Our customers are cat owners who are out all day and don't want to scoop. We need a self-cleaning cat litter box for clumping litter, sold at a middle price.

1. Volume: 30,000 a year.
2. Cats of 1.5 to 10 kg. It holds 4 L of litter (3.4 kg) and stores 7 L of waste (6 kg).
3. It cleans itself after each visit within 90 s, keeps the clean litter and leaves the bed level.
4. It stays within 660 mm wide, 600 deep and 600 high throughout the cleaning cycle. Empty mass is at most 12.5 kg. One person can lift it, or move it across a floor.
5. The entrance is at least 190 mm wide and 200 high, with its sill no more than 240 above the floor.
6. It withstands a 10 kg cat landing inside (400 N), and springing off the sill (200 N downward) without tipping the box or shifting its entrance.
7. It never starts with a cat inside or close by. At least 100 mm of the entrance stays open throughout the cycle. It backs off before pushing an obstruction with more than 20 N, and stops if someone opens its housing.
8. It weighs the cat at every visit.
9. It runs from our 12 V, 2 A adapter with a 5.5 x 2.1 mm plug.
10. It takes our deodorising gel cartridge, 80 mm across and 26 high, with a twist lock.
11. Without tools, the owner can take the waste away in a bag, have all the old litter discarded, and remove the litter-side parts for rinsing.
12. We are an injection moulder. Moulds may have side slides but no collapsing cores, and assembly is by hand.

# The design

**Where the waste can go**

The low sill and the 7 L of waste pull against each other. A rake in a flat tray needs a bin beyond the tray. At 400 mm wide and 100 deep, 7 L takes 175 mm of the 600 mm depth, and the rake closes on the bin's edge, just where I don't want a moving edge. A turning drum sifts without a rake.

The usual place for a drum's waste is a drawer underneath. In a 400 x 300 mm plan, 7 L is 58 mm deep. Even using the 20 mm that is free under the drum, it would lift my sill from 214 to over 250 mm, and the limit is 240. So the waste rides inside the drum, in a bay under a hatch at the upper rear, and the base stays shallow.

The drum is a crowned barrel, 496 mm across and 412 wide, on a left-to-right axis 298 mm above the floor. The entrance is in its curved wall and turns with it. Four litres make a bed about 70 mm deep in the middle, far below the sill.

**Sorting clumps from litter**

A sloping guide plate divides the cat's room from a litter chamber. As the drum's rear goes down, the bed slides onto a sieve in the plate's lower end. Clean litter falls through slots 7 mm wide into the chamber. Clumps slide on between two vanes to an oblong port into the bay. At home the plate stands at 60 degrees; after 170 degrees of turning its port end is the lower one and it slopes at 50, well over the litter's 30-degree angle of repose. A flap on the port falls open there and closes by its own weight on the way back. The drum then overshoots home by 30 degrees to level the bed.

That is 170 + 200 + 30 = 400 degrees. At 7.8 degrees a second it takes 51 s.

To discard all the litter, the sieve must be closed. A knob on the drum's axis turns 60 degrees, and a sector cut as part of a 78-tooth gear drives a 26-tooth one, which flips a blanking plate through 180 degrees onto the sieve. The next turn sends everything to the port. The gel cartridge sits in the knob, which pulls off by hand.

**Turning the drum, and holding it**

Litter carried about 170 mm to one side of the axis asks for 3.4 x 9.81 x 0.17 = 5.7 N m. A full bin's weight lies about 180 mm from the axis and asks for up to 6 x 9.81 x 0.18 = 10.6. The two don't peak together; I estimate 14.5 N m at the worst, still to be tested. A 12 V worm gearmotor gives 2.9 N m at 8 rpm. Through 13 and 80 teeth at 90 % that becomes 16 N m, and 19.4 at the bridge's limit of 0.65 A. That limit draws 7.8 W of the adapter's 24.

The cat sets the holding torque. At the sill's outer edge, 235 mm from the axis, 200 N makes 47 N m. A friction wheel on the drum's skin would need 47 / 0.248 = 190 N of grip. The drum (about 6 kg), litter and cat's push together press with 292 N, so at a friction of 0.5 it slips. Teeth and a self-locking worm hold instead. The tooth force is 47 / 0.1 = 470 N. On 14 mm of face at module 2.5, with a form factor near 0.33, this gives about 40 MPa in the acetal pinion, against about 65 at yield. The drum gear is glass-filled PA6. A 4 mm cross pin takes the pinion's torque, so the shaft's flat doesn't have to.

A central axle would fill the space I want for the knob, and would have to be undone before washing. Each drum end therefore has a 136 mm acetal hub lying on two acetal rollers. Two more rollers beside the drive hub take the pinion's sideways push. At the current limit the teeth also push the gear up with 194 x tan 20 = 71 N, while an empty drum rests on that hub with only about 29 N. A snap-on strap, 0.4 mm clear of the hub, stops the gear from climbing. With the side covers and strap off, the drum lifts straight out. No wire enters it: magnets on the gear tell a Hall switch in the base where it stands.

Acetal hubs and polypropylene shells shrink differently. Each hub's six cups therefore sit in radial slots 1 mm longer than wide, whose flanks centre it and carry torque.

**Weighing and stopping**

Four 50 kg half-bridge load cells stand over the feet. A landing cat, full bin, litter and box total about 600 N, or up to 162 N a foot if it stands over the axis. Each foot meets an overload stop after 0.8 mm. The cells tell the controller that a cat is inside; an infrared sensor under the entrance sees one coming.

The controller watches motor current and backs off at 3 N m above the last cycle, which is 12 N at the drum's skin. The side covers only rest on pegs, so something drawn in beside the drum can lift them. After about 5 mm a switch cuts the motor without the controller. Either front button cuts it too. I limit travel to -30 and +180 degrees, because at both ends 130 mm of the entrance then remains above the cradle's rim.

**Shells, moulds and wiring**

At this volume every plastic piece is injection moulded. The large shells are PP with 3 mm walls, smaller ones mostly 2.5. Most hidden walls have 0.6 degrees of draft. Where mould halves shut on each other in a window, the faces generally lean 3.5 degrees, and windows under many of the hooks save slides. The litter lies on a 3.2 mm TPE liner, clamped all round its rim. The only stamped metal piece is the motor's bracket, in 1.9 mm galvanised steel. Motor, cells, pins, screws and magnets are bought.

The lower shell gets its wheels, socket, main board, load cells, feet and bottom plate. The cradle gets the motor, rollers, lamps and buttons. Each lead from the cradle has a loop, so I can plug it in with the cradle held 140 mm up; 13 screws then close the base from below. The drum is built separately: liner, guide plate with both end walls, upper shell, hubs, gear, bezel, bin and hatch. It drops into mesh, then strap, covers and knob go on.

For service, the sieve unclips by a finger hole and the drum comes out. The wheels hang 5.5 mm off the floor and touch only when the front grip is lifted.

**Against the brief**

1. Volume: met by the choice of processes, as about 120 boxes a working day need one mould a piece. Price: not costed; parts, moulds and assembly hours must be priced before release.
2. Litter: met, 4 L. Waste: missed in part. The bay holds about 8 L, but only about 6 L lies clear of the port at the dump. The last litre may run back or block the flap. The drum must grow until 7 L lies clear. By volume that is (7/6)^(1/3) = 1.053, or 5.3 % each way, still to be drawn; it costs height, mass and torque margin.
3. Cycle: met, 51 s of motion. Sifting and levelling: to be tested.
4. Size: met, 599 x 533 x 548 mm with the bezel at the top; 5.3 % more still fits. Mass: 11 kg now, but 11 x 1.053² = 12.2 of the 12.5 if the base grows with the drum: to be checked. Side grips and wheels are there for moving it: met, as tilting a full box by its front grip takes about 20.4 x 9.81 x 232 / 460 = 101 N.
5. Entrance: met, about 215 x 230 mm, sill at 214.
6. Landing: to be tested. Sill: the worm sees 47 / 6.15 = 7.6 N m, over twice its running rating, so holding is to be tested. The larger drum makes it 8 N m, which the gearbox's maker must confirm, or a stronger one must go in. Tipping: met, as the front feet stand 170 mm ahead of the axis. At 144.5, like the rear ones, they would leave 200 x (0.235 - 0.1445) = 18.1 N m against 11 x 9.81 x 0.1445 = 15.6 without litter, and the box would tip. At 170, 200 x (0.235 - 0.17) = 13 N m stands against 11 x 9.81 x 0.17 = 18.3, still without litter and with the weight central. The larger drum's sill edge, at 0.235 x 1.053 = 0.247, will make the 13 into 15.4.
7. Opening: met, 130 mm. Cat detection, 12 N back-off and cover stop: to be tested. The infrared sensor looks forward only, so a cat beside or behind the box goes unseen: missed there, until sensors cover those sides. Once a full bin is emptied, the last cycle's figures allow up to (10.6 + 3) / 0.248 = 55 N: missed there. The controller must correct them by the weight that leaves while the hatch is open, as new litter hides it in the net change; emptying with the plug out is still to be worked out. Opening the hatch isn't sensed: missed there. It must shift a magnet on the drum's axis, where one switch in the base can cut the motor at any angle; the link between them is to be worked out.
8. Weighing: to be tested. The cells' polypropylene seats will creep, so gussets tie them to the wall.
9. Supply: met, with 7.8 W for the motor and at most 6.6 W at 3.3 V, of 24; the socket is 5.5 x 2.1 mm.
10. Cartridge: met in size, with a seat for 80 x 26 mm. The twist lock's lugs are assumed; I still need your drawing of them before the knob's mould is cut.
11. Bag and rinsing: no tools needed if a hand can free the snaps, which is to be tested; stiff ones must get gentler ramps. Discarding: to be tested. Discarding 4 L needs a nearly empty bin.
12. Moulds: met with side slides; a few holes that lie across the mould's opening are drilled afterwards. Hand assembly: met, with bench tools for pressed pins, staked magnets and the hatch frame's weld.

The torque margin with a full bin is only a tenth at the motor's rating, and the larger drum halves it: 14.5 x 1.053 = 15.3 of 16 N m. Whether this motor still does is to be tested; if not, a slower one with more torque must go in. Sticky litter will use the reserve up to 19.4 N m.

Not in the model below yet:

- Hatch switch, back-off after emptying, side and rear sensors: no release without them.
- Larger drum: no release either, as the shells' moulds hang on its size.

design.py (build123d, millimetres) builds the pieces and their assembly, and ends with product, the parts list, where each made piece names the folder of its shop programs. Its other words: bodies: what moves as one, the first standing still; joins: how the copies of a body hold; joints: a tree, each at 0 in the pose drawn; flexible: thin and springy; stops: copies that meet at the end of a range; couples: gears, screws, belts and cables; followers: pushed along until they touch; springs: their two ends; cables: drawn only; order: each copy with the way it comes from, and how far; show: about six seconds of the product at work; set: formed after fitting; carries: the load of its use; yearly: how many are made in a year; spec: the ratings, loads, sizes and flows of such a product; turn: leaves its place by turning; drives: what moves each axis; tools: tool points with their payload. Part 1 of 3:

FILE: design.py
"""Self-cleaning cat litter box: a drum with its own waste bin, turning between the cheeks of a weighing base.

The entrance faces +y, the hatch and the wheels -y; the knob is at +x, the drive at -x.
"""

import math
from functools import cache

from build123d import *


WALL, THIN = 3.0, 2.5  # large shells and the smaller mouldings
DRAFT = 0.6  # degrees on hidden walls, ribs and bosses
SLOPE = math.tan(math.radians(DRAFT))
SHUT_OFF = 3.5  # degrees on the edges of windows in which a mould's halves meet
ROUND = 1.3  # in the inside corners of the ABS and acetal shells: half their wall
GAP = 0.3  # at the seams between mouldings
FAR = 400
SIDES = (-1, 1)
PILOT = {2.2: 1.8, 2.9: 2.3, 3.5: 2.8}  # holes for thread-forming screws
CLEAR = {2.2: 2.5, 2.9: 3.2, 3.5: 3.9}
BOARD = 1.6
KNURL = 0.2  # over the ridges of a pin that is pressed into plastic


def both(points):
    """Points and their mirror images across x = 0."""
    return [(side * x, y) for x, y in points for side in SIDES]


def polar(radius, angle):
    return radius * math.cos(math.radians(angle)), radius * math.sin(math.radians(angle))


# Base
AXIS_Z, SEAM_Z, FLOOR_Z = 298, 94, 6
HALF_WIDTH, HALF_DEPTH, PLAN_POWER = 299.5, 266.5, 2.6
SKIN = [(SEAM_Z, HALF_WIDTH, HALF_DEPTH), (194, 294, 262), (294, 282, 256), (394, 262, 248), (494, 233, 238)]  # z, half width, half depth
BOWL = [(-0.5, 100), (3.5, 77), (12, 52), (24, 28), (35, 12), (46, FLOOR_Z - 1)]  # the lower shell's side: inset, z
HILL = [(290, 72), (266, 120), (243, 167), (221, 212), (204, 254), (188, 298), (173, 338), (158, 374), (138, 406), (108, 436), (68, 460), (2, 472),
        (-72, 455), (-108, 434), (-141, 404), (-172, 360), (-207, 304), (-228, 272), (-247, 247), (-290, 203)]  # the rim from the side: y, z
RIM_CHAMFER = 6
LIP = 3.5  # half lap at the seams
WELL_GAP, WELL_X = 4.5, 212
GRIP_BACK, GRIP_MOUTH = (250, 73, 131, 27), (304, 92, 139, 40)  # x, half width, top, corner radius
GRIP_DEPTH, GRIP_BAND, GRIP_BLEND = 29, 4, 10
FRONT_GRIP, FRONT_GRIP_Y, FRONT_GRIP_Z = (132, 76), 228, 35
SHELL_SCREWS = both([(53, -213), (181, -174), (241, -55), (241, 55), (200, 156), (103, 207)]) + [(0, 175)]
SCREW_WELL, POST_Z, POST_D, POST_HOLE = 9.4, 101, 9, 30  # the wells' height and the cradle's posts
PLATE = [(0, -203), (70, -200), (125, -187), (170, -164), (205, -127), (227, -80), (235, 0), (227, 80), (205, 127), (175, 164), (151, 188), (124, 199),
         (97, 197), (84, 193), (70, 177), (48, 167), (0, 164)]  # half of the bottom plate's outline
PLATE_SCREWS = both([(84, -182), (200, -102), (192, 118), (94, 181)]) + [(-50, -40), (50, 40)]
PLATE_SEAT_Z, DECK_Z = 10.7, 19  # the plate's bosses and the floor over it
FEET = both([(151, -144.5), (132, 170)])  # the front ones stand further out, against a cat's push on the sill
FOOT_D, FOOT_HOLE, PAD_D, PAD_T = 25, 32, 19, 2
CELL, CELL_H, CELL_T, CELL_WINDOW, CELL_TRAVEL = 34, 8, 2.5, 25, 0.8  # half-bridge load cell, and the foot's way to its overload stop
DECK_RIB_X, DECK_RIB_Y = 110, 108
CELL_RIB_T, CELL_RIB_Y, CELL_RIB_TOP = 2, 16, [(70, 25), (-100, 59)]  # two gussets over each cell's frame; their upper edge: toward the middle, z
WHEEL_X, WHEEL_Y, WHEEL_Z, WHEEL_D, WHEEL_W, AXLE_D = 111.5, -232, 28, 45, 18, 5
ARCH_W, ARCH_Y, ARCH_Z = 38, -199, 58  # the wheels' pockets: width, front, roof
SPUR_W, SPUR_R = 12.5, 7.5
FORK_SCREWS = both([(8, 27.5)])
JACK_POINT, JACK_BEARING, JACK_BAY, JACK_HOLE = (-257, -139.5, 71), 207, 23, 8.2
MAIN_BOARD, MAIN_POINT = (84, 124), (-165, 0, 30)
MAIN_HOLES = both([(37, -57), (37, 57)])
PLUGS = {"supply": (-35, -44, 90), "motor": (-35, -20, 90), "position": (-35, 8, 90), "drive cover": (-35, 22, 90), "buttons": (-35, 38, 90), "indicator": (-16, 55, 0),
         "knob cover": (6, 55, 0), "cell 1": (-4, -55, 0), "cell 2": (9, -55, 0), "cell 3": (22, -55, 0), "cell 4": (35, -44, 90)}  # on the main board: x, y, turn
WINDOW, WINDOW_Z, WINDOW_T, WINDOW_BODY = (53, 30), 158, 1.5, (49, 25)
WINDOW_ROUND = 0.7  # behind the lens
WINDOW_SLOT = (16, 1.5)  # through each end wall, between lens and barb
LAMP_BOARD, LAMP_DEPTH, LAMP_HOLES = (43, 20), 11, both([(18, 0)])
HOOD_WELLS, HOOD_Y, HOOD_T, HOOD_SQUEEZE = [(-13.4, -10.4), (-9.2, 3.1), (4.3, 13.6)], (-2.2, 7.4), 1.2, 0.3  # round the sender, the lamps and the receiver
BUTTON_D, BUTTON_HOLE, BUTTON_PITCH, BUTTON_POINT, BUTTON_LEAN = 17, 17.5, 27, (-191, 238.5), 24
BUTTON_TRAVEL, BUTTON_FOOT, SWITCH_H = 1.3, 4.4, 5
KEY_BOARD, KEY_CENTRE, KEY_DEPTH, KEY_HOLES = (19, 50), (3.5, -6), BUTTON_FOOT + SWITCH_H, [(8.5, 0), (1, -27)]
LAMP_PLUG, KEY_PLUG, HALL_PLUG = (0, -6), (5.8, -17), (-4.5, 0)  # on their boards
HOLDER_Z, HOLDER_SCREWS, HOLDER_SEAT_T = 192, [(-156, 217), (-166, 217)], 5
BRACE_Z, BRACE_SCREW = 246.5, (-208, 181)  # the holder's upper fixing
HALL_BOARD, HALL_CHIP, HALL_HOLES, HALL_Z = (36, 14), (14, 4.4), [(5, 0), (-14, 0)], 286
COVER_PEGS, COVER_PEG_D, COVER_PEG_Z = [(222, 170), (212, -185)], 9, 290
COVER_MAGNET, STAKE_LIP = (5, 1), 0.6  # its switch opens when the cover has risen 5, before the pegs leave their holes
SOUND_SLOT, SOUND_PITCH, SOUND_SLOTS = (3, 70), 9, 6  # in the floor under the main board; they drain it too

# Drum bearings and drive
HUB_R, KNOB_HOLE_R, NOTCH_R = 68, 73, 69
POCKET_X, POCKET_Y, POCKET_Z = (214.2, 246.2), 107, 190
SADDLE_X, KNOB_SADDLE, DRIVE_SADDLE, SADDLE_SCREWS = 222.1, (13.4, 139, 62), (13, 213.4, 114.5), [(0, -15), (0, 15)]
ROLLER_D, ROLLER_W, ROLLER_ANGLE, ROLLER_PIN_L, SIDE_ROLLER_GAP = 20, 7.6, 45, 13, 0.25
ROLLER_WEB = 2.6  # it takes the gate
STRAP_W, STRAP_R, STRAP_SPAN, STRAP_LEG, STRAP_PIN, STRAP_GRIP = 8.6, (HUB_R + 0.4, 92), 55, 3.8, (92.5, -10), 3.5  # over the drive hub; its pins from the axis: y, z
MODULE, GEAR_TEETH, PINION_TEETH, SHIFT = 2.5, 80, 13, 0.3
MESH_SPREAD = 0.5  # on the centre distance, for the rollers' play, the gear's swelling and the mouldings' scatter
GEAR_X, GEAR_W, PINION_W, GEAR_PILOT_R, GEAR_SCREW_R = 229.5, 14, 15, 30, 50
PINION_Z = AXIS_Z - MODULE * (GEAR_TEETH + PINION_TEETH) / 2 - MESH_SPREAD
LEVEL_TURN, DUMP_TURN, END_TURN = -30, 170, 180  # levelling overshoots by the litter's angle of repose; at both ends 130 of the entrance stay open over the rim
MAGNET_R, MAGNET_HOME = 80, -5
MAGNET_ANGLES = [MAGNET_HOME - turn for turn in (0, LEVEL_TURN, DUMP_TURN)]
MOTOR_X, GEARBOX, MOTOR_CAN, SHAFT_D, SHAFT_FLAT, SHAFT_L = 251, (58, 40, 33), (31, 52), 8, 7, 20
SHAFT_OFFSET, DRIVE_PIN, DRIVE_PIN_Z = 11, (4, 20), -10  # the pin crosses the shaft so far from the motor's face
PINION_WINDOW = [(228.7, 0, 52, 26), (244, -27, 20, 22)]  # at its top: inner x, middle y, width, height over the shaft
PINION_AT = GEAR_X + GEAR_W / 2 + 0.2 - MOTOR_X
MOTOR_END = SHAFT_OFFSET + GEARBOX[0] / 2 + MOTOR_CAN[1]
MOTOR_HOLES = [(u, v) for u in (-9, 31) for v in (-14, 14)]
BRACKET_T, BRACKET_W, BRACKET_DROP, BRACKET_TOP, BRACKET_FOOT, BRACKET_CORNER, SHAFT_HOLE = 1.9, 86, 28, 20, 36, 3, 12
BRACKET_HOLES = both([(33, 15), (33, 29)])  # across, and from the motor's face
MOTOR_NM, MOTOR_LIMIT_NM, MOTOR_RPM, MESH_EFFICIENCY = 2.9, 3.5, 8, 0.9  # rated at 0.5 A, and at the H-bridge's limit of 0.65 A; it would stall at 7.8

# Drum, in its own frame: the origin on the axis, z square to the split between its shells
TILT = 15  # of that split
CROWN = [(0, 248), (50, 246), (95, 239), (135, 227), (167, 210), (190, 189), (200, 167), (206, 138), (211, 104)]  # x, radius
END_X = 206
DOOR, DOOR_R, DOOR_RISE, BEZEL, BEZEL_T, BEZEL_DEPTH = (215, 230), 65, 31, 20, 1.8, 14
BARB_X, BARB_Y, BARB_L = DOOR[0] / 2 + THIN + GAP, (226, 229.5), 10  # on the lower shell, at each side of the entrance
SILL_Z = DOOR_RISE - DOOR[1] / 2  # from the axis, as the drum stands at home
SILL_BARB_X, SILL_BARB_W, SILL_BARB_Y, SILL_BARB_Z = 30, 6, (219.4, 225.4), SILL_Z - 1.3  # two on the liner clamp: place, width, holding face and foot of the ramp, tip
SILL_POCKET = (8, 3.8)  # for each of them, under the bezel's sill
SEAM_SCREWS, SEAM_WELL = both([(49, -238.5), (132, -220)]), 6.6  # along the rear of the split, from below
BAY_Z = 143
BAY = [(-260, 185.6), (-101, BAY_Z), (117, BAY_Z), (132, 251), (-260, 260)]  # the waste bay under the hatch: y, z
DIMPLES, DIMPLE_R, DIMPLE_ANGLE = both([(156.6, 232.7)]) + [(0, 262.3)], 15, 55  # their centres: x, radius
HINGE, HINGE_W, BLOCK_W, HINGE_FLOOR, HINGE_BACK, HINGE_PIN = (-185, 152), 148, 58, 146, -175, (6, 50)
KNUCKLE_D, PIN_SEAT_X, PIN_SEAT_T = 11, 17, 3.5
BLOCK_SCREWS, BLOCK_SEAT, BLOCK_WELL = both([(12, -189.5)]), 152.5, 8.6
HATCH_X, HATCH_SWING = 201.5, 105.5
HINGE_PAD_T, HINGE_PAD_Y = 4.2, -150  # the hatch is thicker along its hinge
CATCH, CATCH_W, CATCH_BACK, CATCH_FRONT, CATCH_SWING = (236, 27), 64, -27, 14.5, 20  # its pivot: radius and angle from z
HOOK_X, HOOK_T, EAR_X, EAR_T, CATCH_PIN = 27, 3.6, (39.5, 62.5), 3, (3, 40)
KEEPER = [(118, 155), (131, 155), (131, 205.8), (124.3, 195.5), (118, 195.5)]  # the slots that the hooks enter
COIL_R, COIL_WIRE, COIL_TURNS, COIL_PITCH, COIL_LEG, COIL_PRELOAD = 2.7, 0.8, 6, 1.2, 11.5, 40
COIL_TOP = COIL_R + COIL_WIRE / 2
TUB = [(178, 2), (178, -60), (170, -108), (140, -140), (80, -162), (0, -168)]  # half of the bin's tub
TUB_FLOOR = [(20, 133), (-106, 110), (-118, 72), (-200, 72)]
BIN_SCREWS = both([(188, -70), (162, 104)])
PORT, PORT_Y, COLLAR_TOP = (305, 76), 64, 189
GUSSETS, GUSSET_PITCH = 7, 32
FRAME_Z, FRAME_W = (162, 188), 8.5
FRAME_TAB, FRAME_TAB_X, FRAME_TAB_H = (22, 5), 55, 2
FRAME_GAP, FRAME_BARB, FRAME_BARB_W = 0.5, 0.7, 6  # room for the bag's gathered mouth, and how far the barb at each end of the collar reaches over the frame
FLAP, FLAP_R, FLAP_T, FLAP_TAIL = (254, 73), (4, 36), 3, 4  # corners: at the pivot and at the free edge
FLAP_PIVOT, FLAP_SWING, FLAP_PIN, FLAP_LAP = (96, 148.5), 83, (3, 20), 2  # one stiff leaf, hung low in the collar so that it clears the hatch and opens a throat of 63
FLAP_SEAT, FLAP_LUG = FLAP_PIVOT[1] - FLAP_T / 2, 20
COMB_PITCH, COMB_STRETCH = 16.5, 1.3

# Inside the drum
LINER_T, LINER_SQUEEZE, LINER_BEAD, BEAD_W = 3.2, 0.5, 1.5, 4.5
LINER_FACE = WALL + LINER_T - LINER_SQUEEZE  # how far under the drum's skin the pieces that clamp the liner's rim end
CLAMP_Z, CLAMP_BOSS = (-116, -88), 6.2  # the strip along the sill, from the axis as the drum stands at home
CLAMP_SCREWS = [((side * x, y), z) for x, y, z in ((60, 183, -147), (168, 143, -135)) for side in SIDES]  # place, and the boss's top
FLANGE_R, HUB_SCREW_R, HUB_CUP, HUB_CUP_X, END_HOLE_R, FELT_T = 105, 92, 10.6, 200.5, 62.4, 3
FELT_R = (HUB_R - 1, HUB_R + 8)  # stretched 1.5 % onto the hub; it brushes the cheek to keep grit off the rollers, and seals nothing
HUB_ANGLES = range(30, 360, 60)
HUB_SCREWS = [polar(HUB_SCREW_R, angle) for angle in HUB_ANGLES]
CUP_SLOT, CUP_BORE, CUP_HOLE = 1, 7.4, 4.2  # the cups' seats are so much longer than wide; their screw holes are ISO 273 coarse
DISH_X, DISH_R, CUP_SOCKET = 190, 136, 15
DISH_KEY, DISH_KEY_Y = (3, 6), 118  # it lies in a notch of the lower shell
GUIDE_ANGLE, GUIDE_Z, GUIDE_TOP, GUIDE_TABS, TAB_L = 45, 79.5, 115.5, (5, 70), 30
TAB_BARB, TAB_ARM, TAB_SLIT = 0.8, (13, 2.8), 1.4  # the upper tabs snap into the end walls
VANE, VANE_H = [(188, 30), (115, 114)], 35  # on each side of the guide plate, from and to: it leads the clumps to the port
SIEVE = [(186, -150), (179, -172), (159, -191), (125, -208), (70, -221), (0, -226)]  # half of its lower outline
SIEVE_TOP, SIEVE_INSET, LEDGE_INSET, LEDGE_DEPTH = -78, 6, 13, 12
SLOT_W, SLOT_L, SLOT_PITCH, SLOT_ROWS = 7, 24, (10.5, 27.5), 4
SIEVE_RIB, RIB_COLUMN, SIEVE_BARB, SIEVE_HOOK_W, FINGER_HOLE, FINGER_COLUMN = (1.8, 8), 10, 1.5, 10.6, 16, 8
HANGER_W, HANGER_Y, HANGER_Z, HANGER_RAKE = 16, (1.9, 7.2), 103, 10  # three hooks behind the guide plate's lower edge: width, window from the ledge's edge, barb
REST_T, REST_H, REST_GAP = 1.9, 25, 0.5  # the lower drum shell's ribs that they hang on
GATE_POCKET = (12, 1.1)  # in the sieve's seat, opposite its gate: width, and room for the vestige
KNOB_MODULE, SECTOR_TEETH, IDLER_TEETH, KNOB_TURN = 2, 78, 26, 60
FLIP_R = KNOB_MODULE * (SECTOR_TEETH + IDLER_TEETH) / 2  # from the drum's axis to the blanking plate's
FLIP_ANGLE = 180 - 360 / (SECTOR_TEETH + IDLER_TEETH)  # so near the guide plate that the blanking plate lies flat on it
SECTOR_X, SECTOR_R, SLEEVE_R, SLEEVE_TOP, THRUST_X = (193.2, 200.7), 68, 61.9, 256, 203.1
TONGUE, TONGUE_BARB, TONGUE_BARB_Z, TONGUE_BARB_W, KEY_H = (12, 26), 0.7, 249, 8, 6  # the sleeve's two snaps and its key slots
TONGUE_RAMP = 40  # of the barbs' holding faces: the knob pulls off with 20 to 35 N
SPINE_D, SPINE_KEY, SPINE_KEY_X, JOURNAL_X, IDLER_HUB, NOSE = 9, (10, 7), 171, 180, 16, 0.8
STOP_R, STOP, LUG_R, LUG_ANGLE = 73, (3, 12), 77, 3.2
BALL_D, DETENT_DEPTH, SPRING_D, SPRING_WIRE, SPRING_L, SPRING_FREE = 10, 2, 9, 0.8, 18, 29
BALL_R = SECTOR_R + BALL_D / 2 - DETENT_DEPTH
BALL_SEAT = math.sqrt((BALL_D / 2) ** 2 - (SPRING_D / 2 - SPRING_WIRE) ** 2)  # from the ball's centre to the spring's end
GEL_D, GEL_H, GEL_X = 80, 26, 234
GEL_LUG_Y, GEL_LUG_Z, GEL_TWIST, KNOB_WINDOW = (-5.8, -1.8), (253.2, 256.8), 11, 12  # the cartridge's twist lock

# Knob
KNOB_X, KNOB_R, KNOB_END, BAR_W, FINGER_R, FINGER_DEPTH = 296, 64.2, 236, 50, 54, 20


# ---------------------------------------------------------------- shapes that many pieces use


def block(x0, x1, y0, y1, z0, z1):
    """A box between two corners."""
    return Solid.make_box(abs(x1 - x0), abs(y1 - y0), abs(z1 - z0), Plane((min(x0, x1), min(y0, y1), min(z0, z1))))


def slab(z0, z1):
    return block(-FAR, FAR, -FAR, FAR, z0, z1)


def prism(points, plane=Plane.YZ, start=-FAR, end=FAR):
    """A polygon on a plane, drawn out along its normal."""
    face = Face(Wire.make_polygon([plane.from_local_coords((u, v, start)) for u, v in points]))
    return Solid.extrude(face, plane.z_dir * (end - start))


def peg(d, z0, z1, at=(0, 0), draft=DRAFT):
    """A boss or a cored hole: d across at z0, narrowing toward z1."""
    plane, height = Plane((*at, z0), z_dir=(0, 0, z1 - z0)), abs(z1 - z0)
    if not draft:
        return Solid.make_cylinder(d / 2, height, plane)
    return Solid.make_cone(d / 2, d / 2 - height * math.tan(math.radians(draft)), height, plane)


def rod(d, x0, x1, at=(0, 0)):
    """A cylinder along x, through a point (y, z)."""
    return Solid.make_cylinder(d / 2, abs(x1 - x0), Plane((min(x0, x1), *at), x_dir=(0, 0.6, 0.8), z_dir=(1, 0, 0)))


def oblong(width, depth, radius, z=0.0, at=(0, 0)):
    """A rectangle with round corners, as a wire."""
    centres = [Vector(at[0] + sx * (width / 2 - radius), at[1] + sy * (depth / 2 - radius), z) for sx, sy in ((1, 1), (-1, 1), (-1, -1), (1, -1))]
    if radius <= 0:
        return Wire.make_polygon(centres)
    corners = [[centre + Vector(*polar(radius, 90 * k + turn)) for turn in (0, 45, 90)] for k, centre in enumerate(centres)]
    edges = []
    for corner, following in zip(corners, corners[1:] + corners[:1]):
        edges.append(Edge.make_three_point_arc(*corner))
        if (following[0] - corner[2]).length > 1e-6:
            edges.append(Edge.make_line(corner[2], following[0]))
    return Wire(edges)


def pad(width, depth, z0, z1, at=(0, 0), radius=0.0, draft=DRAFT):
    """A rib, pad or pocket: full size at z0, narrowing toward z1."""
    lean = abs(z1 - z0) * math.tan(math.radians(draft))
    return Solid.make_loft([oblong(width, depth, radius, z0, at), oblong(width - 2 * lean, depth - 2 * lean, radius and radius - lean, z1, at)], ruled=True)


def stadium(size, grow, z0, z1, at=(0, 0), draft=DRAFT):
    return pad(size[0] + 2 * grow, size[1] + 2 * grow, z0, z1, at, size[1] / 2 + grow, draft)


def spline(points, **more):
    return Edge.make_spline([Vector(*p) for p in points], **more)


def beside(points, distance, closed=False):
    """The points of a curve, moved to its left."""
    curve = spline(points, periodic=closed)
    ways = [curve.tangent_at(Vector(*p)) for p in points]
    return [(u - way.Y * distance, v + way.X * distance) for (u, v), way in zip(points, ways)]


def whole(half):
    """A symmetric line from the half that ends on x = 0."""
    return half + [(-x, y) for x, y in half[-2::-1]]


def teeth(module, count, shift=0.0, numbers=None):
    """An involute spur gear's face, 20 degrees, with a tooth on +x and 0.15 module of backlash a pair. With numbers: only these teeth, as a sector."""
    pitch, pressure = module * count / 2, math.radians(20)
    base, tip, root = pitch * math.cos(pressure), pitch + module * (1 + shift), pitch - module * (1.25 - shift)
    involute = lambda angle: math.tan(angle) - angle
    thickness = module * (math.pi / 2 + 2 * shift * math.tan(pressure) - 0.075)
    half = lambda r: math.degrees(thickness / 2 / pitch + involute(pressure) - involute(math.acos(min(base / r, 1))))
    radii = [max(base, root) + (tip - max(base, root)) * share for share in (0, 0.15, 0.4, 0.7, 1)]
    edges, feet = [], []
    for middle in (360 / count * k for k in numbers or range(count)):
        for way in SIDES:
            edges.append(spline([polar(r, middle + way * half(r)) for r in radii]))
            feet.append(polar(root, middle + way * half(root)))
            if root < base:
                edges.append(Edge.make_line(feet[-1], polar(base, middle + way * half(base))))
        edges.append(Edge.make_three_point_arc(*(polar(tip, middle + way * half(tip)) for way in (-1, 0, 1))))
    edges += [Edge.make_line(a, b) for a, b in zip(feet[1::2], feet[2::2])]
    closing = [feet[-1], (0, 0), feet[0]] if numbers else [feet[-1], feet[0]]
    face = Face(Wire(edges + [Edge.make_line(a, b) for a, b in zip(closing, closing[1:])]))
    return face if face.normal_at().Z > 0 else -face


# ---------------------------------------------------------------- the base's skin


def plan_point(a, b, angle):
    c, s = polar(1, angle)
    r = (abs(c) ** PLAN_POWER + abs(s) ** PLAN_POWER) ** (-1 / PLAN_POWER)
    return a * r * c, b * r * s


def plan(inset, z, a=HALF_WIDTH, b=HALF_DEPTH):
    """The base's rounded outline at one height."""
    points = [(*plan_point(a - inset, b - inset, angle + 45), z) for angle in range(0, 360, 15)]
    return Wire([spline(points, periodic=True, parameters=list(range(len(points) + 1)))])


def plan_sectors(inset, z):
    """That outline in twelve arcs."""
    outline, angles = plan(inset, z).edge(), range(45, 405, 30)
    arcs = [[Vector(*plan_point(HALF_WIDTH - inset, HALF_DEPTH - inset, angle + step), z) for step in (0, 15, 30)] for angle in angles]
    return Wire([Edge.make_spline(arc, [outline.derivative_at(point, 1) for point in arc[::2]], parameters=[0, 1, 2], scale=False) for arc in arcs])


def band(inset0, z0, inset1, z1):
    return Solid.make_loft([plan(inset0, z0), plan(inset1, z1)], ruled=True)


def skin_point(angle, z):
    shares = [math.prod((z - other[0]) / (row[0] - other[0]) for other in SKIN if other is not row) for row in SKIN]
    a, b = (sum(share * row[k] for share, row in zip(shares, SKIN)) for k in (1, 2))
    return Vector(*plan_point(a, b, angle), z)


@cache
def rim_line():
    hill = spline(HILL)
    return [hill.position_at(k / 400) for k in range(401)]


@cache
def rim_edge():
    """Where skin and rim meet: points, each with the two faces' normals."""
    edge = []
    for angle in range(0, 360, 6):
        z = AXIS_Z
        for _ in range(10):
            y = skin_point(angle, z).Y
            p, q = next((p, q) for p, q in zip(rim_line(), rim_line()[1:]) if q.X <= y)
            z = p.Y + (q.Y - p.Y) * (y - p.X) / (q.X - p.X)
        point = skin_point(angle, z)
        out = (skin_point(angle + 0.1, z) - skin_point(angle - 0.1, z)).cross(skin_point(angle, z + 1) - point).normalized()
        edge.append((point, out, Vector(0, q.Y - p.Y, p.X - q.X).normalized()))
    return edge


def rim_bevel(inset):
    """The ring that cuts the chamfer between skin and rim, in six lengths."""
    sections, faces, span = [], [], 10
    for point, out, up in rim_edge():
        normal, across = (out + up).normalized(), (out - up).normalized()
        middle = point - normal * (RIM_CHAMFER * out.dot(across) + inset)
        sections.append((middle + across * 12, middle - across * 12, middle + normal * 12))
    count = len(sections)
    for k in range(0, count, span):
        rails = [Edge.make_spline([rail[i % count] for i in range(k, k + span + 1)], [(rail[(i + 1) % count] - rail[(i - 1) % count]) / 2 for i in (k, k + span)],
                                  parameters=list(range(span + 1)), scale=False) for rail in zip(*sections)]
        faces += [Face.make_surface_from_curves(rails[i - 1], rails[i]) for i in range(3)]
    return Solid(Shell(faces)).fix()


def on_rim(x, z):
    """A frame on the front rim: z out of it, y up its slope."""
    p, q = next((p, q) for p, q in zip(rim_line(), rim_line()[1:]) if q.Y >= z)
    return Location(Plane((x, p.X + (q.X - p.X) * (z - p.Y) / (q.Y - p.Y), z), (-1, 0, 0), (0, q.Y - p.Y, p.X - q.X)))


@cache
def skin(inset=0.0):
    return Solid.make_loft([plan(inset, z - inset / 3, a, b) for z, a, b in SKIN])


@cache
def hump(inset=0.0):
    """Cradle and side covers as one solid, before the drum's well is cut."""
    rim = beside(HILL, inset)
    with BuildPart() as body:
        with BuildSketch(Plane.YZ):
            with BuildLine():
                Spline(rim)
                Polyline(rim[-1], (rim[-1][0], 0), (rim[0][0], 0), rim[0])
            make_face()
        extrude(amount=FAR, both=True)
        add(skin(inset), mode=Mode.INTERSECT)
        add(rim_bevel(inset), mode=Mode.SUBTRACT)
    return body.solid()


@cache
def barrel(grow=0.0):
    """The drum's crowned body about x, with its ends left long."""
    line = beside([(-x, r) for x, r in whole(CROWN[::-1])], grow)
    with BuildPart() as body:
        with BuildSketch(Plane.XY.rotated((105, 0, 0))):
            with BuildLine():
                Spline(line)
                Polyline(line[-1], (line[-1][0], 0), (line[0][0], 0), line[0])
            make_face()
        revolve(axis=Axis.X)
    return body.solid()


@cache
def well(grow=0.0):
    """The room in which the drum turns; its end walls lean by the draft."""
    x, lean = WELL_X + grow, SLOPE * 300
    ends = prism([(lean - x, -298), (x - lean, -298), (x, 2), (x - lean, 302), (lean - x, 302), (-x, 2)], Plane.XZ)
    return (HOME * (barrel(WELL_GAP + grow) & ends)).solid()


# ---------------------------------------------------------------- frames

HOME = Pos(0, 0, AXIS_Z)
DRUM = HOME * Rot(TILT, 0, 0)
END = {side: Location(Plane((0, 0, 0), (0, side, 0), (side, 0, 0))) for side in SIDES}  # z outward along the axis
GUIDE = Rot(GUIDE_ANGLE, 0, 0)  # in the drum: y up the guide plate, z into the litter chamber
FLIP_Y, FLIP_Z = polar(FLIP_R, FLIP_ANGLE - GUIDE_ANGLE)  # the blanking plate's axis in that frame
IDLER = polar(FLIP_R, FLIP_ANGLE)  # and in the drum's
LEVEL = Rot(-TILT, 0, 0)  # in the drum: level at home
PIVOT = Rot(-CATCH[1], 0, 0) * Pos(0, 0, CATCH[0])  # in the drum: the catch's pivot
JACK = Pos(JACK_POINT) * Rot(0, 0, JACK_BEARING + 90) * Rot(91, 0, 0)
LAMPS = on_rim(0, WINDOW_Z)
KEYS = on_rim(*BUTTON_POINT) * Rot(0, 0, -BUTTON_LEAN)
MOTOR = Pos(-MOTOR_X, 0, PINION_Z) * END[-1]
WHEELS = [Pos(side * WHEEL_X, WHEEL_Y, WHEEL_Z) for side in SIDES]
CELLS = [Pos(x, y) * Rot(0, 0, math.copysign(90, -y) + math.copysign(45, -x * y)) for x, y in FEET]  # x toward the middle
SADDLES = [Pos(side * SADDLE_X, 0, POCKET_Z) for side in SIDES]
ROLLER_Y, ROLLER_RISE = polar(HUB_R + ROLLER_D / 2, ROLLER_ANGLE - 90)
LOW_ROLLERS = [(way * ROLLER_Y, AXIS_Z + ROLLER_RISE) for way in SIDES]  # y, z: under each hub
SIDE_ROLLERS = [(way * (HUB_R + ROLLER_D / 2 + SIDE_ROLLER_GAP), AXIS_Z) for way in SIDES]  # beside the drive hub
STRAP_PINS = [(way * STRAP_PIN[0], AXIS_Z + STRAP_PIN[1]) for way in SIDES]
HALL_CHIPS = both(COVER_PEGS[:1]) + [(-253.6, MAGNET_R)]  # one under each cover, one beside the gear
HALLS = [Pos(*at, HALL_Z) * Rot(0, 0, turn) * Rot(180, 0, 0) * Pos(-Vector(HALL_CHIP)) for at, turn in zip(HALL_CHIPS, (92, 105, 90))]
BUTTON_YS = [side * BUTTON_PITCH / 2 for side in SIDES]


def spots(place, points):
    """Points of a frame's plane, seen from above."""
    return [tuple((place * Pos(*point)).position)[:2] for point in points]


# ---------------------------------------------------------------- base


@cache
def grip(side, grow=0.0):
    """The hand recess in one side, flaring outward."""
    with BuildPart() as recess:
        for x, half, top, radius in (GRIP_BACK, GRIP_MOUTH):
            with BuildSketch(Plane.YZ.offset(side * x)) as arch:
                Polygon((-half - grow - 2, -10), (half + grow + 2, -10), (half + grow, top + grow), (-half - grow, top + grow), align=None)
                fillet(arch.vertices().group_by(Axis.Y)[-1], radius + grow)
        loft(ruled=True)
        add(band(GRIP_DEPTH + 2 + grow, -20, GRIP_DEPTH - 4 + grow, 160), mode=Mode.SUBTRACT)
        fillet([edge for edge in recess.edges() if edge.center().Z > 0 and all(abs(vertex.X) < GRIP_MOUTH[0] - 1 for vertex in edge.vertices())], GRIP_BLEND + grow)
    return recess.solid()


def plate_body(grow, z0, z1):
    """The bottom plate's outline, narrowing upward."""
    line = PLATE + [(-x, y) for x, y in PLATE[-2:0:-1]]
    wires = [Wire([spline([(*p, z) for p in beside(line, SLOPE * (z - z0) - grow, True)], periodic=True)]) for z in (z0, z1)]
    return Solid.make_loft(wires, ruled=True)


def front_grip(grow):
    pocket = pad(FRONT_GRIP[0] + 2 * grow, FRONT_GRIP[1] + 2 * grow, 0, FRONT_GRIP_Z + grow, (0, FRONT_GRIP_Y), 26 + grow, 8)
    return pocket.fillet(10 + grow, pocket.edges().group_by(Axis.Z)[-1])


def jack_bay(grow):
    """The recess round the power socket, open downward."""
    return JACK * stadium((90, JACK_BAY + 7), grow, 30, -grow, (JACK_BAY / 2 - 41, 0), 6).rotate(Axis.Z, 90)


@cache
def bowl(inset=0.0):
    """The lower shell as a solid, with its recesses, up to the seam."""
    side = spline(beside(BOWL, inset))
    with BuildPart() as body:
        add(Solid.make_loft([plan_sectors(*tuple(side.position_at(k / 8))[:2]) for k in range(9)]))
        add(slab(FLOOR_Z + inset, SEAM_Z + inset / 10), mode=Mode.INTERSECT)
        for way in SIDES:
            x = way * (WHEEL_X + (ARCH_W + SPUR_W) / 2 - 1)
            spur = pad(SPUR_W + 3 - 2 * inset, 2 * (SPUR_R - inset) + 2, 62, WHEEL_Z - SPUR_R + inset, (x, WHEEL_Y), draft=1.5)
            add(spur.fillet(SPUR_R - 1 - inset, spur.edges().filter_by(Axis.X).group_by(Axis.Z)[0]))
        add([pad(ARCH_W + 2 * inset, 100, 0, ARCH_Z + inset, (way * WHEEL_X, ARCH_Y - 50 + inset)) for way in SIDES], mode=Mode.SUBTRACT)
        add([plate_body(GAP + inset, 0, DECK_Z + inset), front_grip(inset), jack_bay(inset)], mode=Mode.SUBTRACT)
    return body.solid()


def cell_ribs(cell):
    """Two gussets from the deck's ribs out to the wall: they keep a load cell's seat level."""
    (inner, _), (outer, top) = CELL_RIB_TOP
    x, y = (math.copysign(1, u) for u in tuple(cell.position)[:2])
    side = prism([(inner, FLOOR_Z), *CELL_RIB_TOP, (outer, FLOOR_Z)], Plane.XZ)
    corner = block(x * DECK_RIB_X, x * FAR, y * DECK_RIB_Y, y * FAR, 0, top)
    return [(cell * (side & pad(FAR, CELL_RIB_T, FLOOR_Z, top, (0, way * CELL_RIB_Y)))) & corner for way in SIDES]


def make_lower_shell(drilled=True):
    floor = DECK_Z + WALL
    board_bosses = spots(Pos(MAIN_POINT), MAIN_HOLES)
    fork_bosses = [point for wheel in WHEELS for point in spots(wheel, FORK_SCREWS)]
    with BuildPart() as room:
        add(bowl(WALL))
        add(band(2.9, SEAM_Z - 2, 2.8, SEAM_Z + LIP + 1))
        add([grip(side, GRIP_BAND + 0.1) for side in SIDES], mode=Mode.SUBTRACT)
        add([peg(SCREW_WELL + 4, FLOOR_Z + 1, SEAM_Z + 5, at) for at in SHELL_SCREWS], mode=Mode.SUBTRACT)
        add([peg(6.5, floor - 1, MAIN_POINT[2], at) for at in board_bosses] + [peg(6.5, ARCH_Z + 1, ARCH_Z + 10, at) for at in fork_bosses], mode=Mode.SUBTRACT)
        ribs = [pad(2, 356, floor - 1, floor + 12, (side * DECK_RIB_X, 0)) for side in SIDES] + [pad(410, 2, floor - 1, floor + 11, (0, side * DECK_RIB_Y)) for side in SIDES]
        add(ribs + [rib for cell in CELLS for rib in cell_ribs(cell)], mode=Mode.SUBTRACT)  # they carry the load cells' seats
    with BuildPart() as shell:
        add(bowl())
        add(band(1.6, SEAM_Z - 1, 1.7, SEAM_Z + LIP))
        add([skin(GAP) & grip(side, GRIP_BAND) & slab(SEAM_Z, AXIS_Z) for side in SIDES])
        add(room.part, mode=Mode.SUBTRACT)
        add([grip(side) for side in SIDES], mode=Mode.SUBTRACT)
        add([peg(SCREW_WELL + 2.2, SEAM_Z - 10, POST_Z, at) for at in SHELL_SCREWS])
        add([peg(SCREW_WELL, FLOOR_Z - 1, POST_Z - WALL, at) for at in SHELL_SCREWS], mode=Mode.SUBTRACT)
        add([peg(6.5, DECK_Z + 1, PLATE_SEAT_Z, at) for at in PLATE_SCREWS])
        with Locations(CELLS):
            add(pad(CELL + 4.4, CELL + 4.4, DECK_Z + 1, DECK_Z - 5, radius=6))
            add(pad(CELL + 0.5, CELL + 0.5, DECK_Z - 6, DECK_Z, radius=4), mode=Mode.SUBTRACT)
            add(pad(CELL_WINDOW, CELL_WINDOW, DECK_Z - 1, floor + 1, radius=3, draft=0), mode=Mode.SUBTRACT)
        holes = [peg(CLEAR[3.5], POST_Z - 5, POST_Z + 1, at, 0) for at in SHELL_SCREWS] + [peg(PILOT[2.9], PLATE_SEAT_Z, DECK_Z + 0.5, at, 0) for at in PLATE_SCREWS]
        holes += [peg(PILOT[2.9], MAIN_POINT[2], floor - 1, at, 0) for at in board_bosses] + [peg(PILOT[2.9], ARCH_Z, ARCH_Z + 8, at, 0) for at in fork_bosses]
        holes += [pad(*SOUND_SLOT, DECK_Z, floor, (MAIN_POINT[0] + SOUND_PITCH * (k - (SOUND_SLOTS - 1) / 2), 0), 1, 0) for k in range(SOUND_SLOTS)]
        add(holes + [JACK * peg(JACK_HOLE, 1, -WALL - 1, draft=0)] * drilled, mode=Mode.SUBTRACT)
    return shell.part


def make_bottom_plate():
    top = FLOOR_Z + THIN
    with BuildPart() as plate:
        add(plate_body(0, FLOOR_Z, top + 3))
        add(plate_body(-2, top, top + 4), mode=Mode.SUBTRACT)
        add([pad(1.6, 316, top - 1, top + 5, (x, 0)) for x in (-110, -25, 25, 110)] + [pad(400, 1.6, top - 1, top + 4.5, (0, y)) for y in (-80, 0, 80)])
        add([peg(10.4, top - 1, PLATE_SEAT_Z, at) for at in PLATE_SCREWS])
        with BuildSketch(Plane.XY.offset(FLOOR_Z)):
            with Locations(PLATE_SCREWS):
                Circle(3.1)
        extrude(amount=PLATE_SEAT_Z - 2 - FLOOR_Z, mode=Mode.SUBTRACT)
        with BuildSketch(Plane.XY.offset(FLOOR_Z)):
            with Locations(PLATE_SCREWS):
                Circle(CLEAR[2.9] / 2)
            with Locations(FEET):
                Circle(FOOT_HOLE / 2)
        extrude(amount=10, mode=Mode.SUBTRACT)
    return plate.part


def make_foot():
    """It presses on the load cell's button; its ring meets the cell's frame on overload."""
    button, stop, flange = DECK_Z - CELL_H, DECK_Z - CELL_T - CELL_TRAVEL, FLOOR_Z + THIN + 0.4
    with BuildPart() as foot:
        with BuildSketch(Plane.XZ):
            Polygon((0, PAD_T), (PAD_D / 2 + 0.2, PAD_T), (PAD_D / 2 + 0.3, 0.8), (FOOT_D / 2 - 0.6, 0.8), (FOOT_D / 2 - 0.1, 1.4), (FOOT_D / 2, FLOOR_Z),
                    (FOOT_HOLE / 2 - 0.5, FLOOR_Z), (FOOT_HOLE / 2 - 0.4, flange), (18.5, flange), (18.47, flange + 2), (16.6, flange + 2), (16.4, stop), (14.6, stop),
                    (14.3, FLOOR_Z + 2.2), (10.3, FLOOR_Z + 2.2), (10.1, PAD_T + 2.4), (2.2, PAD_T + 2.4), (2, button), (0, button), align=None)
        revolve()
    return foot.part


def make_wheel():
    r, half, hub = WHEEL_D / 2, WHEEL_W / 2, ARCH_W / 2 - 5.2
    with BuildPart() as wheel:
        with BuildSketch(Plane.XZ):
            with BuildLine():
                ThreePointArc((r - 3, half), (r, 0), (r - 3, -half))
                dish = [(r - 4.2, half), (r - 4.3, 1.5), (5.4, 1.5), (5, hub), (AXLE_D / 2 + 0.6, hub), (AXLE_D / 2 + 0.24, hub - 0.4)]
                Polyline((r - 3, half), *dish, (AXLE_D / 2 + 0.1, 0), *[(u, -v) for u, v in dish[::-1]], (r - 3, -half))
            make_face()
        revolve()
        with PolarLocations(0, 3):
            add([pad(2 * r - 6, 1.8, 0, way * (half - 2)) - peg(8, -half, half, draft=0) for way in SIDES])
    return wheel.part


def make_wheel_fork():
    """The origin is on the axle."""
    roof, width = ARCH_Z - WHEEL_Z, ARCH_W - 2
    with BuildPart() as fork:
        add(pad(width, 40, roof, -7, (0, 12), 2))
        add(pad(width - 7, 60, -8, roof - THIN, (0, 12)), mode=Mode.SUBTRACT)
        add(prism([(-9, -8), (-9, 0), (-4, -7.5), (6, -7.5), (33, 16), (33, -8)]), mode=Mode.SUBTRACT)
        add([peg(CLEAR[2.9], roof - 4, roof + 1, at, 0) for at in FORK_SCREWS] + [rod(AXLE_D - 0.04, -width, width)], mode=Mode.SUBTRACT)
    return fork.part


def gear_pocket(side, grow):
    """The pit in a cheek for the saddle and the gear."""
    return pad(POCKET_X[1] - POCKET_X[0] + 2 * grow, 2 * (POCKET_Y + grow), AXIS_Z + 2, POCKET_Z - grow, (side * sum(POCKET_X) / 2, 0))


def cheek_cuts(grow):
    return [well(grow), *(gear_pocket(side, grow) for side in SIDES), rod(2 * (KNOB_HOLE_R + grow), POCKET_X[1] - 4, FAR, (0, AXIS_Z))]


def window_seat(size, radius, z):
    """An opening in the front rim, drawn out level so that a slide can form it."""
    return Solid.extrude(Face(LAMPS * oblong(size[0], size[1] + 0.8, radius, z, (0, 0.4))), (0, 60, 0))


def pinion_window():
    """Through the corner of the gear's pit, for the pinion and a motor screw's head; it widens downward."""
    return [pad(MOTOR_X - inner, width, PINION_Z + rise, PINION_Z, (-(MOTOR_X + inner) / 2, y), draft=-SHUT_OFF) for inner, y, width, rise in PINION_WINDOW]


def make_cradle(drilled=True):
    deck, floor = AXIS_Z - WALL, POCKET_Z - WALL
    bracket = [(-MOTOR_X + x, y) for y, x in BRACKET_HOLES]
    bracket_z = PINION_Z - BRACKET_DROP + BRACKET_T
    saddles = [point for saddle in SADDLES for point in spots(saddle, SADDLE_SCREWS)]
    halls = [point for hall in HALLS for point in spots(hall, HALL_HOLES)]
    *tall, short = SHELL_SCREWS
    bosses = [(POST_D, 3.5, at, POST_Z, POCKET_Z - 1 if abs(at[0]) > WELL_X else 240, POST_HOLE) for at in tall]  # diameter, screw, place, tip, root, depth of the hole
    bosses += [(7, 3.5, short, POST_Z, 130, 11.5)] + [(7, 3.5, at, bracket_z, floor + 1, 29) for at in bracket]
    bosses += [(5.8, 2.9, at, HOLDER_Z + THIN, 232, 17) for at in HOLDER_SCREWS] + [(5.8, 2.9, BRACE_SCREW, BRACE_Z + THIN, deck + 1, 17)]
    bosses += [(4.4, 2.2, at, HALL_Z, deck + 1, 9) for at in halls]
    ribs = [pad(2.4, 22, floor + 1, bracket_z + 1, (x, y + math.copysign(11, y))) for x, y in bracket]  # they carry the tooth force
    ribs += [pad(1.8, 26, BRACE_Z + 7, deck + 1, (BRACE_SCREW[0], BRACE_SCREW[1] + 13), draft=-DRAFT)]
    with BuildPart() as room:
        add([hump(WALL) & slab(SEAM_Z + 2, deck), band(1.4, SEAM_Z - 1, 1.5, SEAM_Z + LIP + 0.6), slab(0, SEAM_Z + GAP)])
        add(cheek_cuts(WALL), mode=Mode.SUBTRACT)
        add([peg(d, tip, root, at, -DRAFT) for d, _, at, tip, root, _ in bosses], mode=Mode.SUBTRACT)
        add([peg(6.2, floor + 1, floor - 7, at) for at in saddles] + ribs, mode=Mode.SUBTRACT)
    with BuildPart() as cradle:
        add(hump() & slab(SEAM_Z + GAP, AXIS_Z))
        add(block(-WELL_X - 10, WELL_X + 10, -170, 170, 30, SEAM_Z + 1))
        add(cheek_cuts(0), mode=Mode.SUBTRACT)
        add(room.part, mode=Mode.SUBTRACT)
        add([grip(side, GRIP_BAND + GAP) for side in SIDES] + [rod(2 * NOTCH_R, -WELL_X - 6, WELL_X + 6, (0, AXIS_Z)), *pinion_window()], mode=Mode.SUBTRACT)
        holes = [peg(PILOT[size], tip, tip + depth, at, 0) for _, size, at, tip, _, depth in bosses] + [peg(PILOT[2.9], POCKET_Z, POCKET_Z - 8, at, 0) for at in saddles]
        holes += [peg(POST_D - 3, POST_Z + POST_HOLE + THIN, POCKET_Z + (1 if abs(at[0]) > WELL_X else 60), at, -DRAFT) for at in tall]  # the tall posts are cored from above
        holes += [peg(COVER_PEG_D + 0.8, deck - 1, AXIS_Z + 1, at, 0) for at in both(COVER_PEGS)]
        holes += [KEYS * peg(BUTTON_HOLE, 2, -WALL - 1, (0, y), 0) for y in BUTTON_YS if drilled]
        holes += [window_seat((WINDOW[0] + 0.5, WINDOW[1] + 0.4), 6.2, 0.3 - WINDOW_T), window_seat((WINDOW_BODY[0] + 0.4, WINDOW_BODY[1] + 0.6), 4, -WALL - 0.2)]
        holes += [window_seat((WINDOW_BODY[0] + 1.6, WINDOW_BODY[1] + 1), 4.2, 0.3 - WINDOW_T - WINDOW_ROUND)]  # relief for the window's rounded root
        add(holes, mode=Mode.SUBTRACT)
    return cradle.part


def side_cover(side, staked=True):
    """It rests on the cheek on two hollow pegs. The magnet that the base watches is staked into the front one: whatever is drawn in beside the drum lifts the cover and stops it."""
    pegs = [(side * x, y) for x, y in COVER_PEGS]
    seat_d, seat_z = COVER_MAGNET[0] + 0.1, COVER_PEG_Z + STAKE_LIP
    half = block(0, side * FAR, -FAR, FAR, AXIS_Z, 2 * FAR)
    with BuildPart() as room:
        add(hump(WALL))
        add(pad(4.5, 2 * 165, 476, AXIS_Z - 1, (side * (WELL_X + 2.4), 0), draft=0.5), mode=Mode.SUBTRACT)
        add([peg(COVER_PEG_D, COVER_PEG_Z, 360, at, -DRAFT) for at in pegs] + [pad(14, THIN, 360, AXIS_Z - 1, (x + side * 10, y)) for x, y in pegs], mode=Mode.SUBTRACT)
    with BuildPart() as cover:
        add(hump() & half)
        add(room.part, mode=Mode.SUBTRACT)
        add(well(), mode=Mode.SUBTRACT)
        add(rod(2 * NOTCH_R, 0, side * (WELL_X + 8), (0, AXIS_Z)), mode=Mode.SUBTRACT)
        if side > 0:
            add(rod(2 * KNOB_HOLE_R, POCKET_X[1], FAR, (0, AXIS_Z)), mode=Mode.SUBTRACT)
        add([peg(COVER_PEG_D, AXIS_Z, COVER_PEG_Z, at) for at in pegs])
        add([peg(d, COVER_PEG_Z, 360, at) & hump(WALL) for d, at in zip((4.2, 5), pegs)], mode=Mode.SUBTRACT)
        if not staked:
            add(peg(seat_d + 1.2, COVER_PEG_Z, COVER_PEG_Z - STAKE_LIP, pegs[0], 0))  # the collar that becomes the lip
        add(peg(seat_d, seat_z if staked else COVER_PEG_Z - 1, seat_z + COVER_MAGNET[1], pegs[0], 0), mode=Mode.SUBTRACT)
    return cover.part


def make_knob_side_cover():
    return side_cover(1)


def make_drive_side_cover():
    return side_cover(-1)

def window_slot(side):
    """It frees an end wall from the lens, so that the wall springs with its barb."""
    return END[side] * stadium(WINDOW_SLOT, 0, WINDOW_BODY[0] / 2 - 2.5, FAR, (0, WINDOW_SLOT[1] / 2 - WALL - 0.1), 0)


def make_window():
    """The lens over the lamps and the infrared sensor. It carries their board and snaps into the rim."""
    under = 0.3 - WINDOW_T
    with BuildPart() as window:
        add(pad(*WINDOW, under, 0.3, radius=6))
        add(pad(*WINDOW_BODY, under, -LAMP_DEPTH + 1, radius=4))
        add(pad(WINDOW_BODY[0] - 2.8, WINDOW_BODY[1] - 2.8, -LAMP_DEPTH, under, radius=2.8), mode=Mode.SUBTRACT)
        add([peg(4.6, under, -LAMP_DEPTH, at) for at in LAMP_HOLES])
        roots = window.edges().filter_by_position(Axis.Z, under - 0.01, under + 0.01)
        fillet([edge for edge in roots if abs(edge.center().X) < WINDOW_BODY[0] / 2 + 0.1 and abs(edge.center().Y) < WINDOW_BODY[1] / 2 + 0.1], WINDOW_ROUND)
        add([peg(PILOT[2.2] + 0.1, -LAMP_DEPTH, under, at) for at in LAMP_HOLES], mode=Mode.SUBTRACT)
        edge = WINDOW_BODY[0] / 2
        add([prism([(way * (edge - 0.5), -WALL - 0.1), (way * (edge + 0.7), -WALL - 0.1), (way * (edge + 0.7), -WALL - 0.7), (way * (edge - 0.5), -WALL - 5)], Plane.XZ, -4, 4) for way in SIDES])
        add([window_slot(side) for side in SIDES], mode=Mode.SUBTRACT)
    return window.part


def make_sensor_hood():
    """A soft black frame between the indicator's board and its lens. The infrared sender and the receiver each look out of a well of their own, so the lens can't reflect one into the other."""
    top, middle, depth = 0.3 - WINDOW_T + HOOD_SQUEEZE, sum(HOOD_Y) / 2, HOOD_Y[1] - HOOD_Y[0]
    left, right = HOOD_WELLS[0][0] - HOOD_T, HOOD_WELLS[-1][1] + HOOD_T
    with BuildPart() as hood:
        add(pad(right - left, depth + 2 * HOOD_T, -LAMP_DEPTH, top, ((left + right) / 2, middle), 1))
        add(pad(2 * LAMP_HOLES[1][0] + 7, 7, -LAMP_DEPTH, 1.6 - LAMP_DEPTH, radius=2))
        add([pad(x1 - x0, depth, -LAMP_DEPTH, top, ((x0 + x1) / 2, middle)) for x0, x1 in HOOD_WELLS], mode=Mode.SUBTRACT)
        add([peg(4.1, -LAMP_DEPTH, 1.6 - LAMP_DEPTH, at, 0) for at in LAMP_HOLES], mode=Mode.SUBTRACT)
    return hood.part


def make_button():
    """Two tabs keep it in its hole; the stem presses the switch's plunger, whose spring returns it, and stops on its body."""
    r, foot = BUTTON_D / 2, 0.2 - BUTTON_FOOT
    with BuildPart() as button:
        with BuildSketch(Plane.XZ) as section:
            Polygon((0, 0.8), (r - 0.05, 0.8), (r, -WALL), (r, foot), (r - 1.4, foot), (r - 1.5, -1), (1.9, -1), (1.8, -BUTTON_FOOT), (0, -BUTTON_FOOT), align=None)
            fillet(section.vertices().group_by(Axis.Y)[-1].sort_by(Axis.X)[-1], 0.7)
        revolve()
        add([block(-2.5, 2.5, side * (r - 1), side * (r + 1.8), foot, -WALL) for side in SIDES])
    return button.part


def holder_seat():
    """The slanted plate behind the button board."""
    top = -KEY_DEPTH - BOARD
    return KEYS * block(-2, 13, KEY_CENTRE[1] - KEY_BOARD[1] / 2, KEY_CENTRE[1] + KEY_BOARD[1] / 2, top, top - HOLDER_SEAT_T)


def holder_post():
    """The seat's lower end, drawn down to the foot with a lean for the draft and the mould's shut-off."""
    end = holder_seat().faces().sort_by(Axis.Z)[0]
    return Solid.extrude(end, (0.8, 1.2, -22)) & slab(HOLDER_Z, FAR)


def holder_brace():
    """The lug behind the seat's upper end."""
    x, y = BRACE_SCREW
    return prism([(x + 5, y + 10), (x + 12, y + 10), (x + 4, y - 4), (x - 4, y - 4), (x - 4, y + 4)], Plane.XY, BRACE_Z, BRACE_Z + THIN)


def make_button_holder(drilled=True):
    """The slanted seat of the button board, between a foot and a brace."""
    (x, y), post = HOLDER_SCREWS[0], holder_post()
    left, right = (post.vertices().group_by(Axis.Z)[0].sort_by(axis)[-1] for axis in (Axis.Y, Axis.X))
    with BuildPart() as holder:
        with BuildSketch(Plane.XY.offset(HOLDER_Z)):
            Polygon((left.X + 0.5, left.Y - 1), (right.X - 0.5, right.Y - 1), (x + 4, right.Y - 1), (x + 4, y + 4), (left.X + 4, y + 4), align=None)
            with Locations(HOLDER_SCREWS):
                Circle(CLEAR[2.9] / 2, mode=Mode.SUBTRACT)
        extrude(amount=THIN)
        add([post, holder_seat(), holder_brace()])
        add(peg(CLEAR[2.9], BRACE_Z, BRACE_Z + THIN, BRACE_SCREW, 0), mode=Mode.SUBTRACT)
        if drilled:
            add([KEYS * peg(PILOT[2.2], 0, -KEY_DEPTH - 7, at, 0) for at in KEY_HOLES], mode=Mode.SUBTRACT)
    return holder.part


def board(size, holes, hole_d):
    with BuildPart() as bare:
        with BuildSketch():
            RectangleRounded(*size, 2)
            with Locations(holes):
                Circle(hole_d / 2, mode=Mode.SUBTRACT)
        extrude(amount=BOARD)
    return bare.part


def make_main_board():
    return board(MAIN_BOARD, MAIN_HOLES, 3.2)


def make_lamp_board():
    return board(LAMP_BOARD, LAMP_HOLES, 2.4)


def make_button_board():
    return board(KEY_BOARD, [(x - KEY_CENTRE[0], y - KEY_CENTRE[1]) for x, y in KEY_HOLES], 2.4)


def make_hall_board():
    return board(HALL_BOARD, HALL_HOLES, 2.4)


# ---------------------------------------------------------------- drum bearings and drive


def saddle_holes(rollers):
    return [rod(AXLE_D - 0.04, -20, 20, (y, z - POCKET_Z)) for y, z in rollers] + [peg(CLEAR[2.9], 0, THIN + 1, at, 0) for at in SADDLE_SCREWS]


def saddle_notch(grow=0.0):
    """Room for the hub, flaring upward."""
    r, z = NOTCH_R + 1 + grow, AXIS_Z - POCKET_Z
    return rod(2 * r, -FAR, FAR, (0, z)) + prism([(-r + 0.3, z - 2), (r - 0.3, z - 2), (r + 3, z + 8), (-r - 3, z + 8)])


def make_knob_saddle():
    """A channel for two rollers, on which the knob hub runs."""
    width, length, height = KNOB_SADDLE
    with BuildPart() as saddle:
        add(pad(width, length, 0, height, draft=0.5))
        add(pad(ROLLER_W + 1.5, length - 4.6, height + 1, THIN, draft=0.5), mode=Mode.SUBTRACT)
        add([saddle_notch(), *saddle_holes(LOW_ROLLERS)], mode=Mode.SUBTRACT)
    return saddle.part


def make_drive_saddle():
    """Two rollers carry the drive hub; two more, level with its axis, take the pinion's push to the pit's end walls. The hub strap hooks under two more pins."""
    width, length, height = DRIVE_SADDLE
    with BuildPart() as saddle:
        add(pad(width, length, height, 0, draft=0.5))
        add(pad(ROLLER_W + 1.6, length - 4.6, height, THIN, draft=0.5), mode=Mode.SUBTRACT)
        add([saddle_notch(), *saddle_holes(LOW_ROLLERS + SIDE_ROLLERS + STRAP_PINS)], mode=Mode.SUBTRACT)
    return saddle.part


def make_hub_strap():
    """It bridges the drive hub, so that the gear can't climb its pinion. A load draws its hooks tighter; a finger spreads them to free the drum. The origin is on the axis, y up."""
    (inner, outer), (y, z), half, pin = STRAP_R, STRAP_PIN, STRAP_W / 2, AXLE_D / 2 + 0.1
    back, tip, start = y + pin, y + pin - STRAP_GRIP, 90 - STRAP_SPAN
    leg = [polar(outer - 4.6, start), (back, 7), (back, z + pin + 3), (tip, z + pin + 3), (tip, z + pin), (back, z + pin), (back, z - pin), (tip, z - pin), (tip, z - pin - 1.2),
           (back + 0.6, z - pin - 8), (back + STRAP_LEG - 1.4, z - pin - 8), (back + STRAP_LEG, z - pin), (back + STRAP_LEG, 8.2), polar(outer, start + 1)]
    with BuildPart() as strap:
        with BuildSketch():
            with BuildLine():
                for side in SIDES:
                    Polyline([(side * u, v) for u, v in [polar(inner, start), *leg]])
                for radius, angle in ((inner, start), (outer, start + 1)):
                    ThreePointArc(polar(radius, angle), (0, radius), polar(radius, 180 - angle))
            make_face()
        extrude(amount=half, taper=DRAFT)
        mirror(about=Plane.XY)
        with BuildSketch(Plane.XY.offset(half), Plane.XY.offset(WALL - half)):
            Circle(outer - THIN)
            Circle(inner + THIN, mode=Mode.SUBTRACT)
            Polygon((0, 0), *[polar(2 * outer, angle) for angle in (start + 3, 90, 177 - start)], align=None, mode=Mode.INTERSECT)
            with PolarLocations(outer - 10, 3, start + STRAP_SPAN / 2, 1.5 * STRAP_SPAN):
                Rectangle(outer / 2, 2, mode=Mode.SUBTRACT)
        extrude(amount=-WALL, mode=Mode.SUBTRACT)
    return strap.part


def make_roller():
    r, half, bore = ROLLER_D / 2, ROLLER_W / 2, AXLE_D / 2 + 0.1
    face = [(bore, half - 0.3), (bore + 0.3, half), (4.6, half), (4.8, ROLLER_WEB / 2), (r - 2.6, ROLLER_WEB / 2), (r - 2.4, half - 0.2), (r - 0.5, half - 0.2), (r, half - 0.8)]
    with BuildPart() as roller:
        with BuildSketch(Plane.XZ):
            Polygon(*[(u, -v) for u, v in face], *face[::-1], align=None)
        revolve()
    return roller.part


def make_motor_bracket():
    """The origin is on the motor's shaft, in its face."""
    outer, inner = -BRACKET_DROP, -BRACKET_DROP + BRACKET_T
    with BuildPart() as bracket:
        with BuildSketch(Plane.YZ) as section:
            Polygon((outer, 0), (outer, -BRACKET_FOOT), (inner, -BRACKET_FOOT), (inner, -BRACKET_T), (BRACKET_TOP, -BRACKET_T), (BRACKET_TOP, 0), align=None)
            for corner, radius in (((outer, 0), 2 * BRACKET_T), ((inner, -BRACKET_T), BRACKET_T)):
                fillet(section.vertices().sort_by_distance(corner)[0], radius)
        extrude(amount=BRACKET_W / 2, both=True)
        fillet(bracket.edges().filter_by(Axis.Z).group_by(Axis.Y)[-1] + bracket.edges().filter_by(Axis.Y).group_by(Axis.Z)[0], BRACKET_CORNER)
        with BuildSketch():
            Circle(SHAFT_HOLE / 2)
            with Locations(MOTOR_HOLES):
                Circle(2.25)
        extrude(amount=-BRACKET_T, mode=Mode.SUBTRACT)
        with BuildSketch(Plane.XZ.offset(BRACKET_DROP)):
            with Locations([(x, -z) for x, z in BRACKET_HOLES]):
                Circle(2)
        extrude(amount=-BRACKET_T, mode=Mode.SUBTRACT)
    return bracket.part


def flatted(d, flat, z0, z1):
    return peg(d, z0, z1, draft=0) - block(-d, d, flat - d / 2, d, z0, z1)


def make_pinion():
    """The origin is in the middle of its width. Its bore is tight on the motor's flatted shaft; the cross pin lies in its slot and carries the torque."""
    half, rim = PINION_W / 2, MODULE * (PINION_TEETH / 2 - 1.25 + SHIFT) - WALL
    with BuildPart() as pinion:
        with BuildSketch():
            add(teeth(MODULE, PINION_TEETH, SHIFT))
        extrude(amount=half, both=True)
        add([peg(2 * rim, way * half, way * 1.6) - peg(14.4, 0, way * half) for way in SIDES], mode=Mode.SUBTRACT)
        add([pad(DRIVE_PIN[0] + 2 * WALL, 2 * rim + 1, 0, half), pad(2 * rim + 2, 2.4, 0, 1 - half), pad(2.4, 2 * rim + 2, 0, 1 - half)])
        add(flatted(SHAFT_D - 0.08, SHAFT_FLAT - 0.08, -half, half), mode=Mode.SUBTRACT)
        add(pad(DRIVE_PIN[0] + 0.15, DRIVE_PIN[1] + 0.5, half, DRIVE_PIN_Z - PINION_AT - DRIVE_PIN[0] / 2), mode=Mode.SUBTRACT)
        add(Solid.make_cone(SHAFT_D / 2 - 1.2, SHAFT_D / 2 + 0.5, 1.7, Plane.XY.offset(half - 1.7)), mode=Mode.SUBTRACT)
    return pinion.part


GEAR_SCREWS = [polar(GEAR_SCREW_R, 60 * k) for k in range(6)]
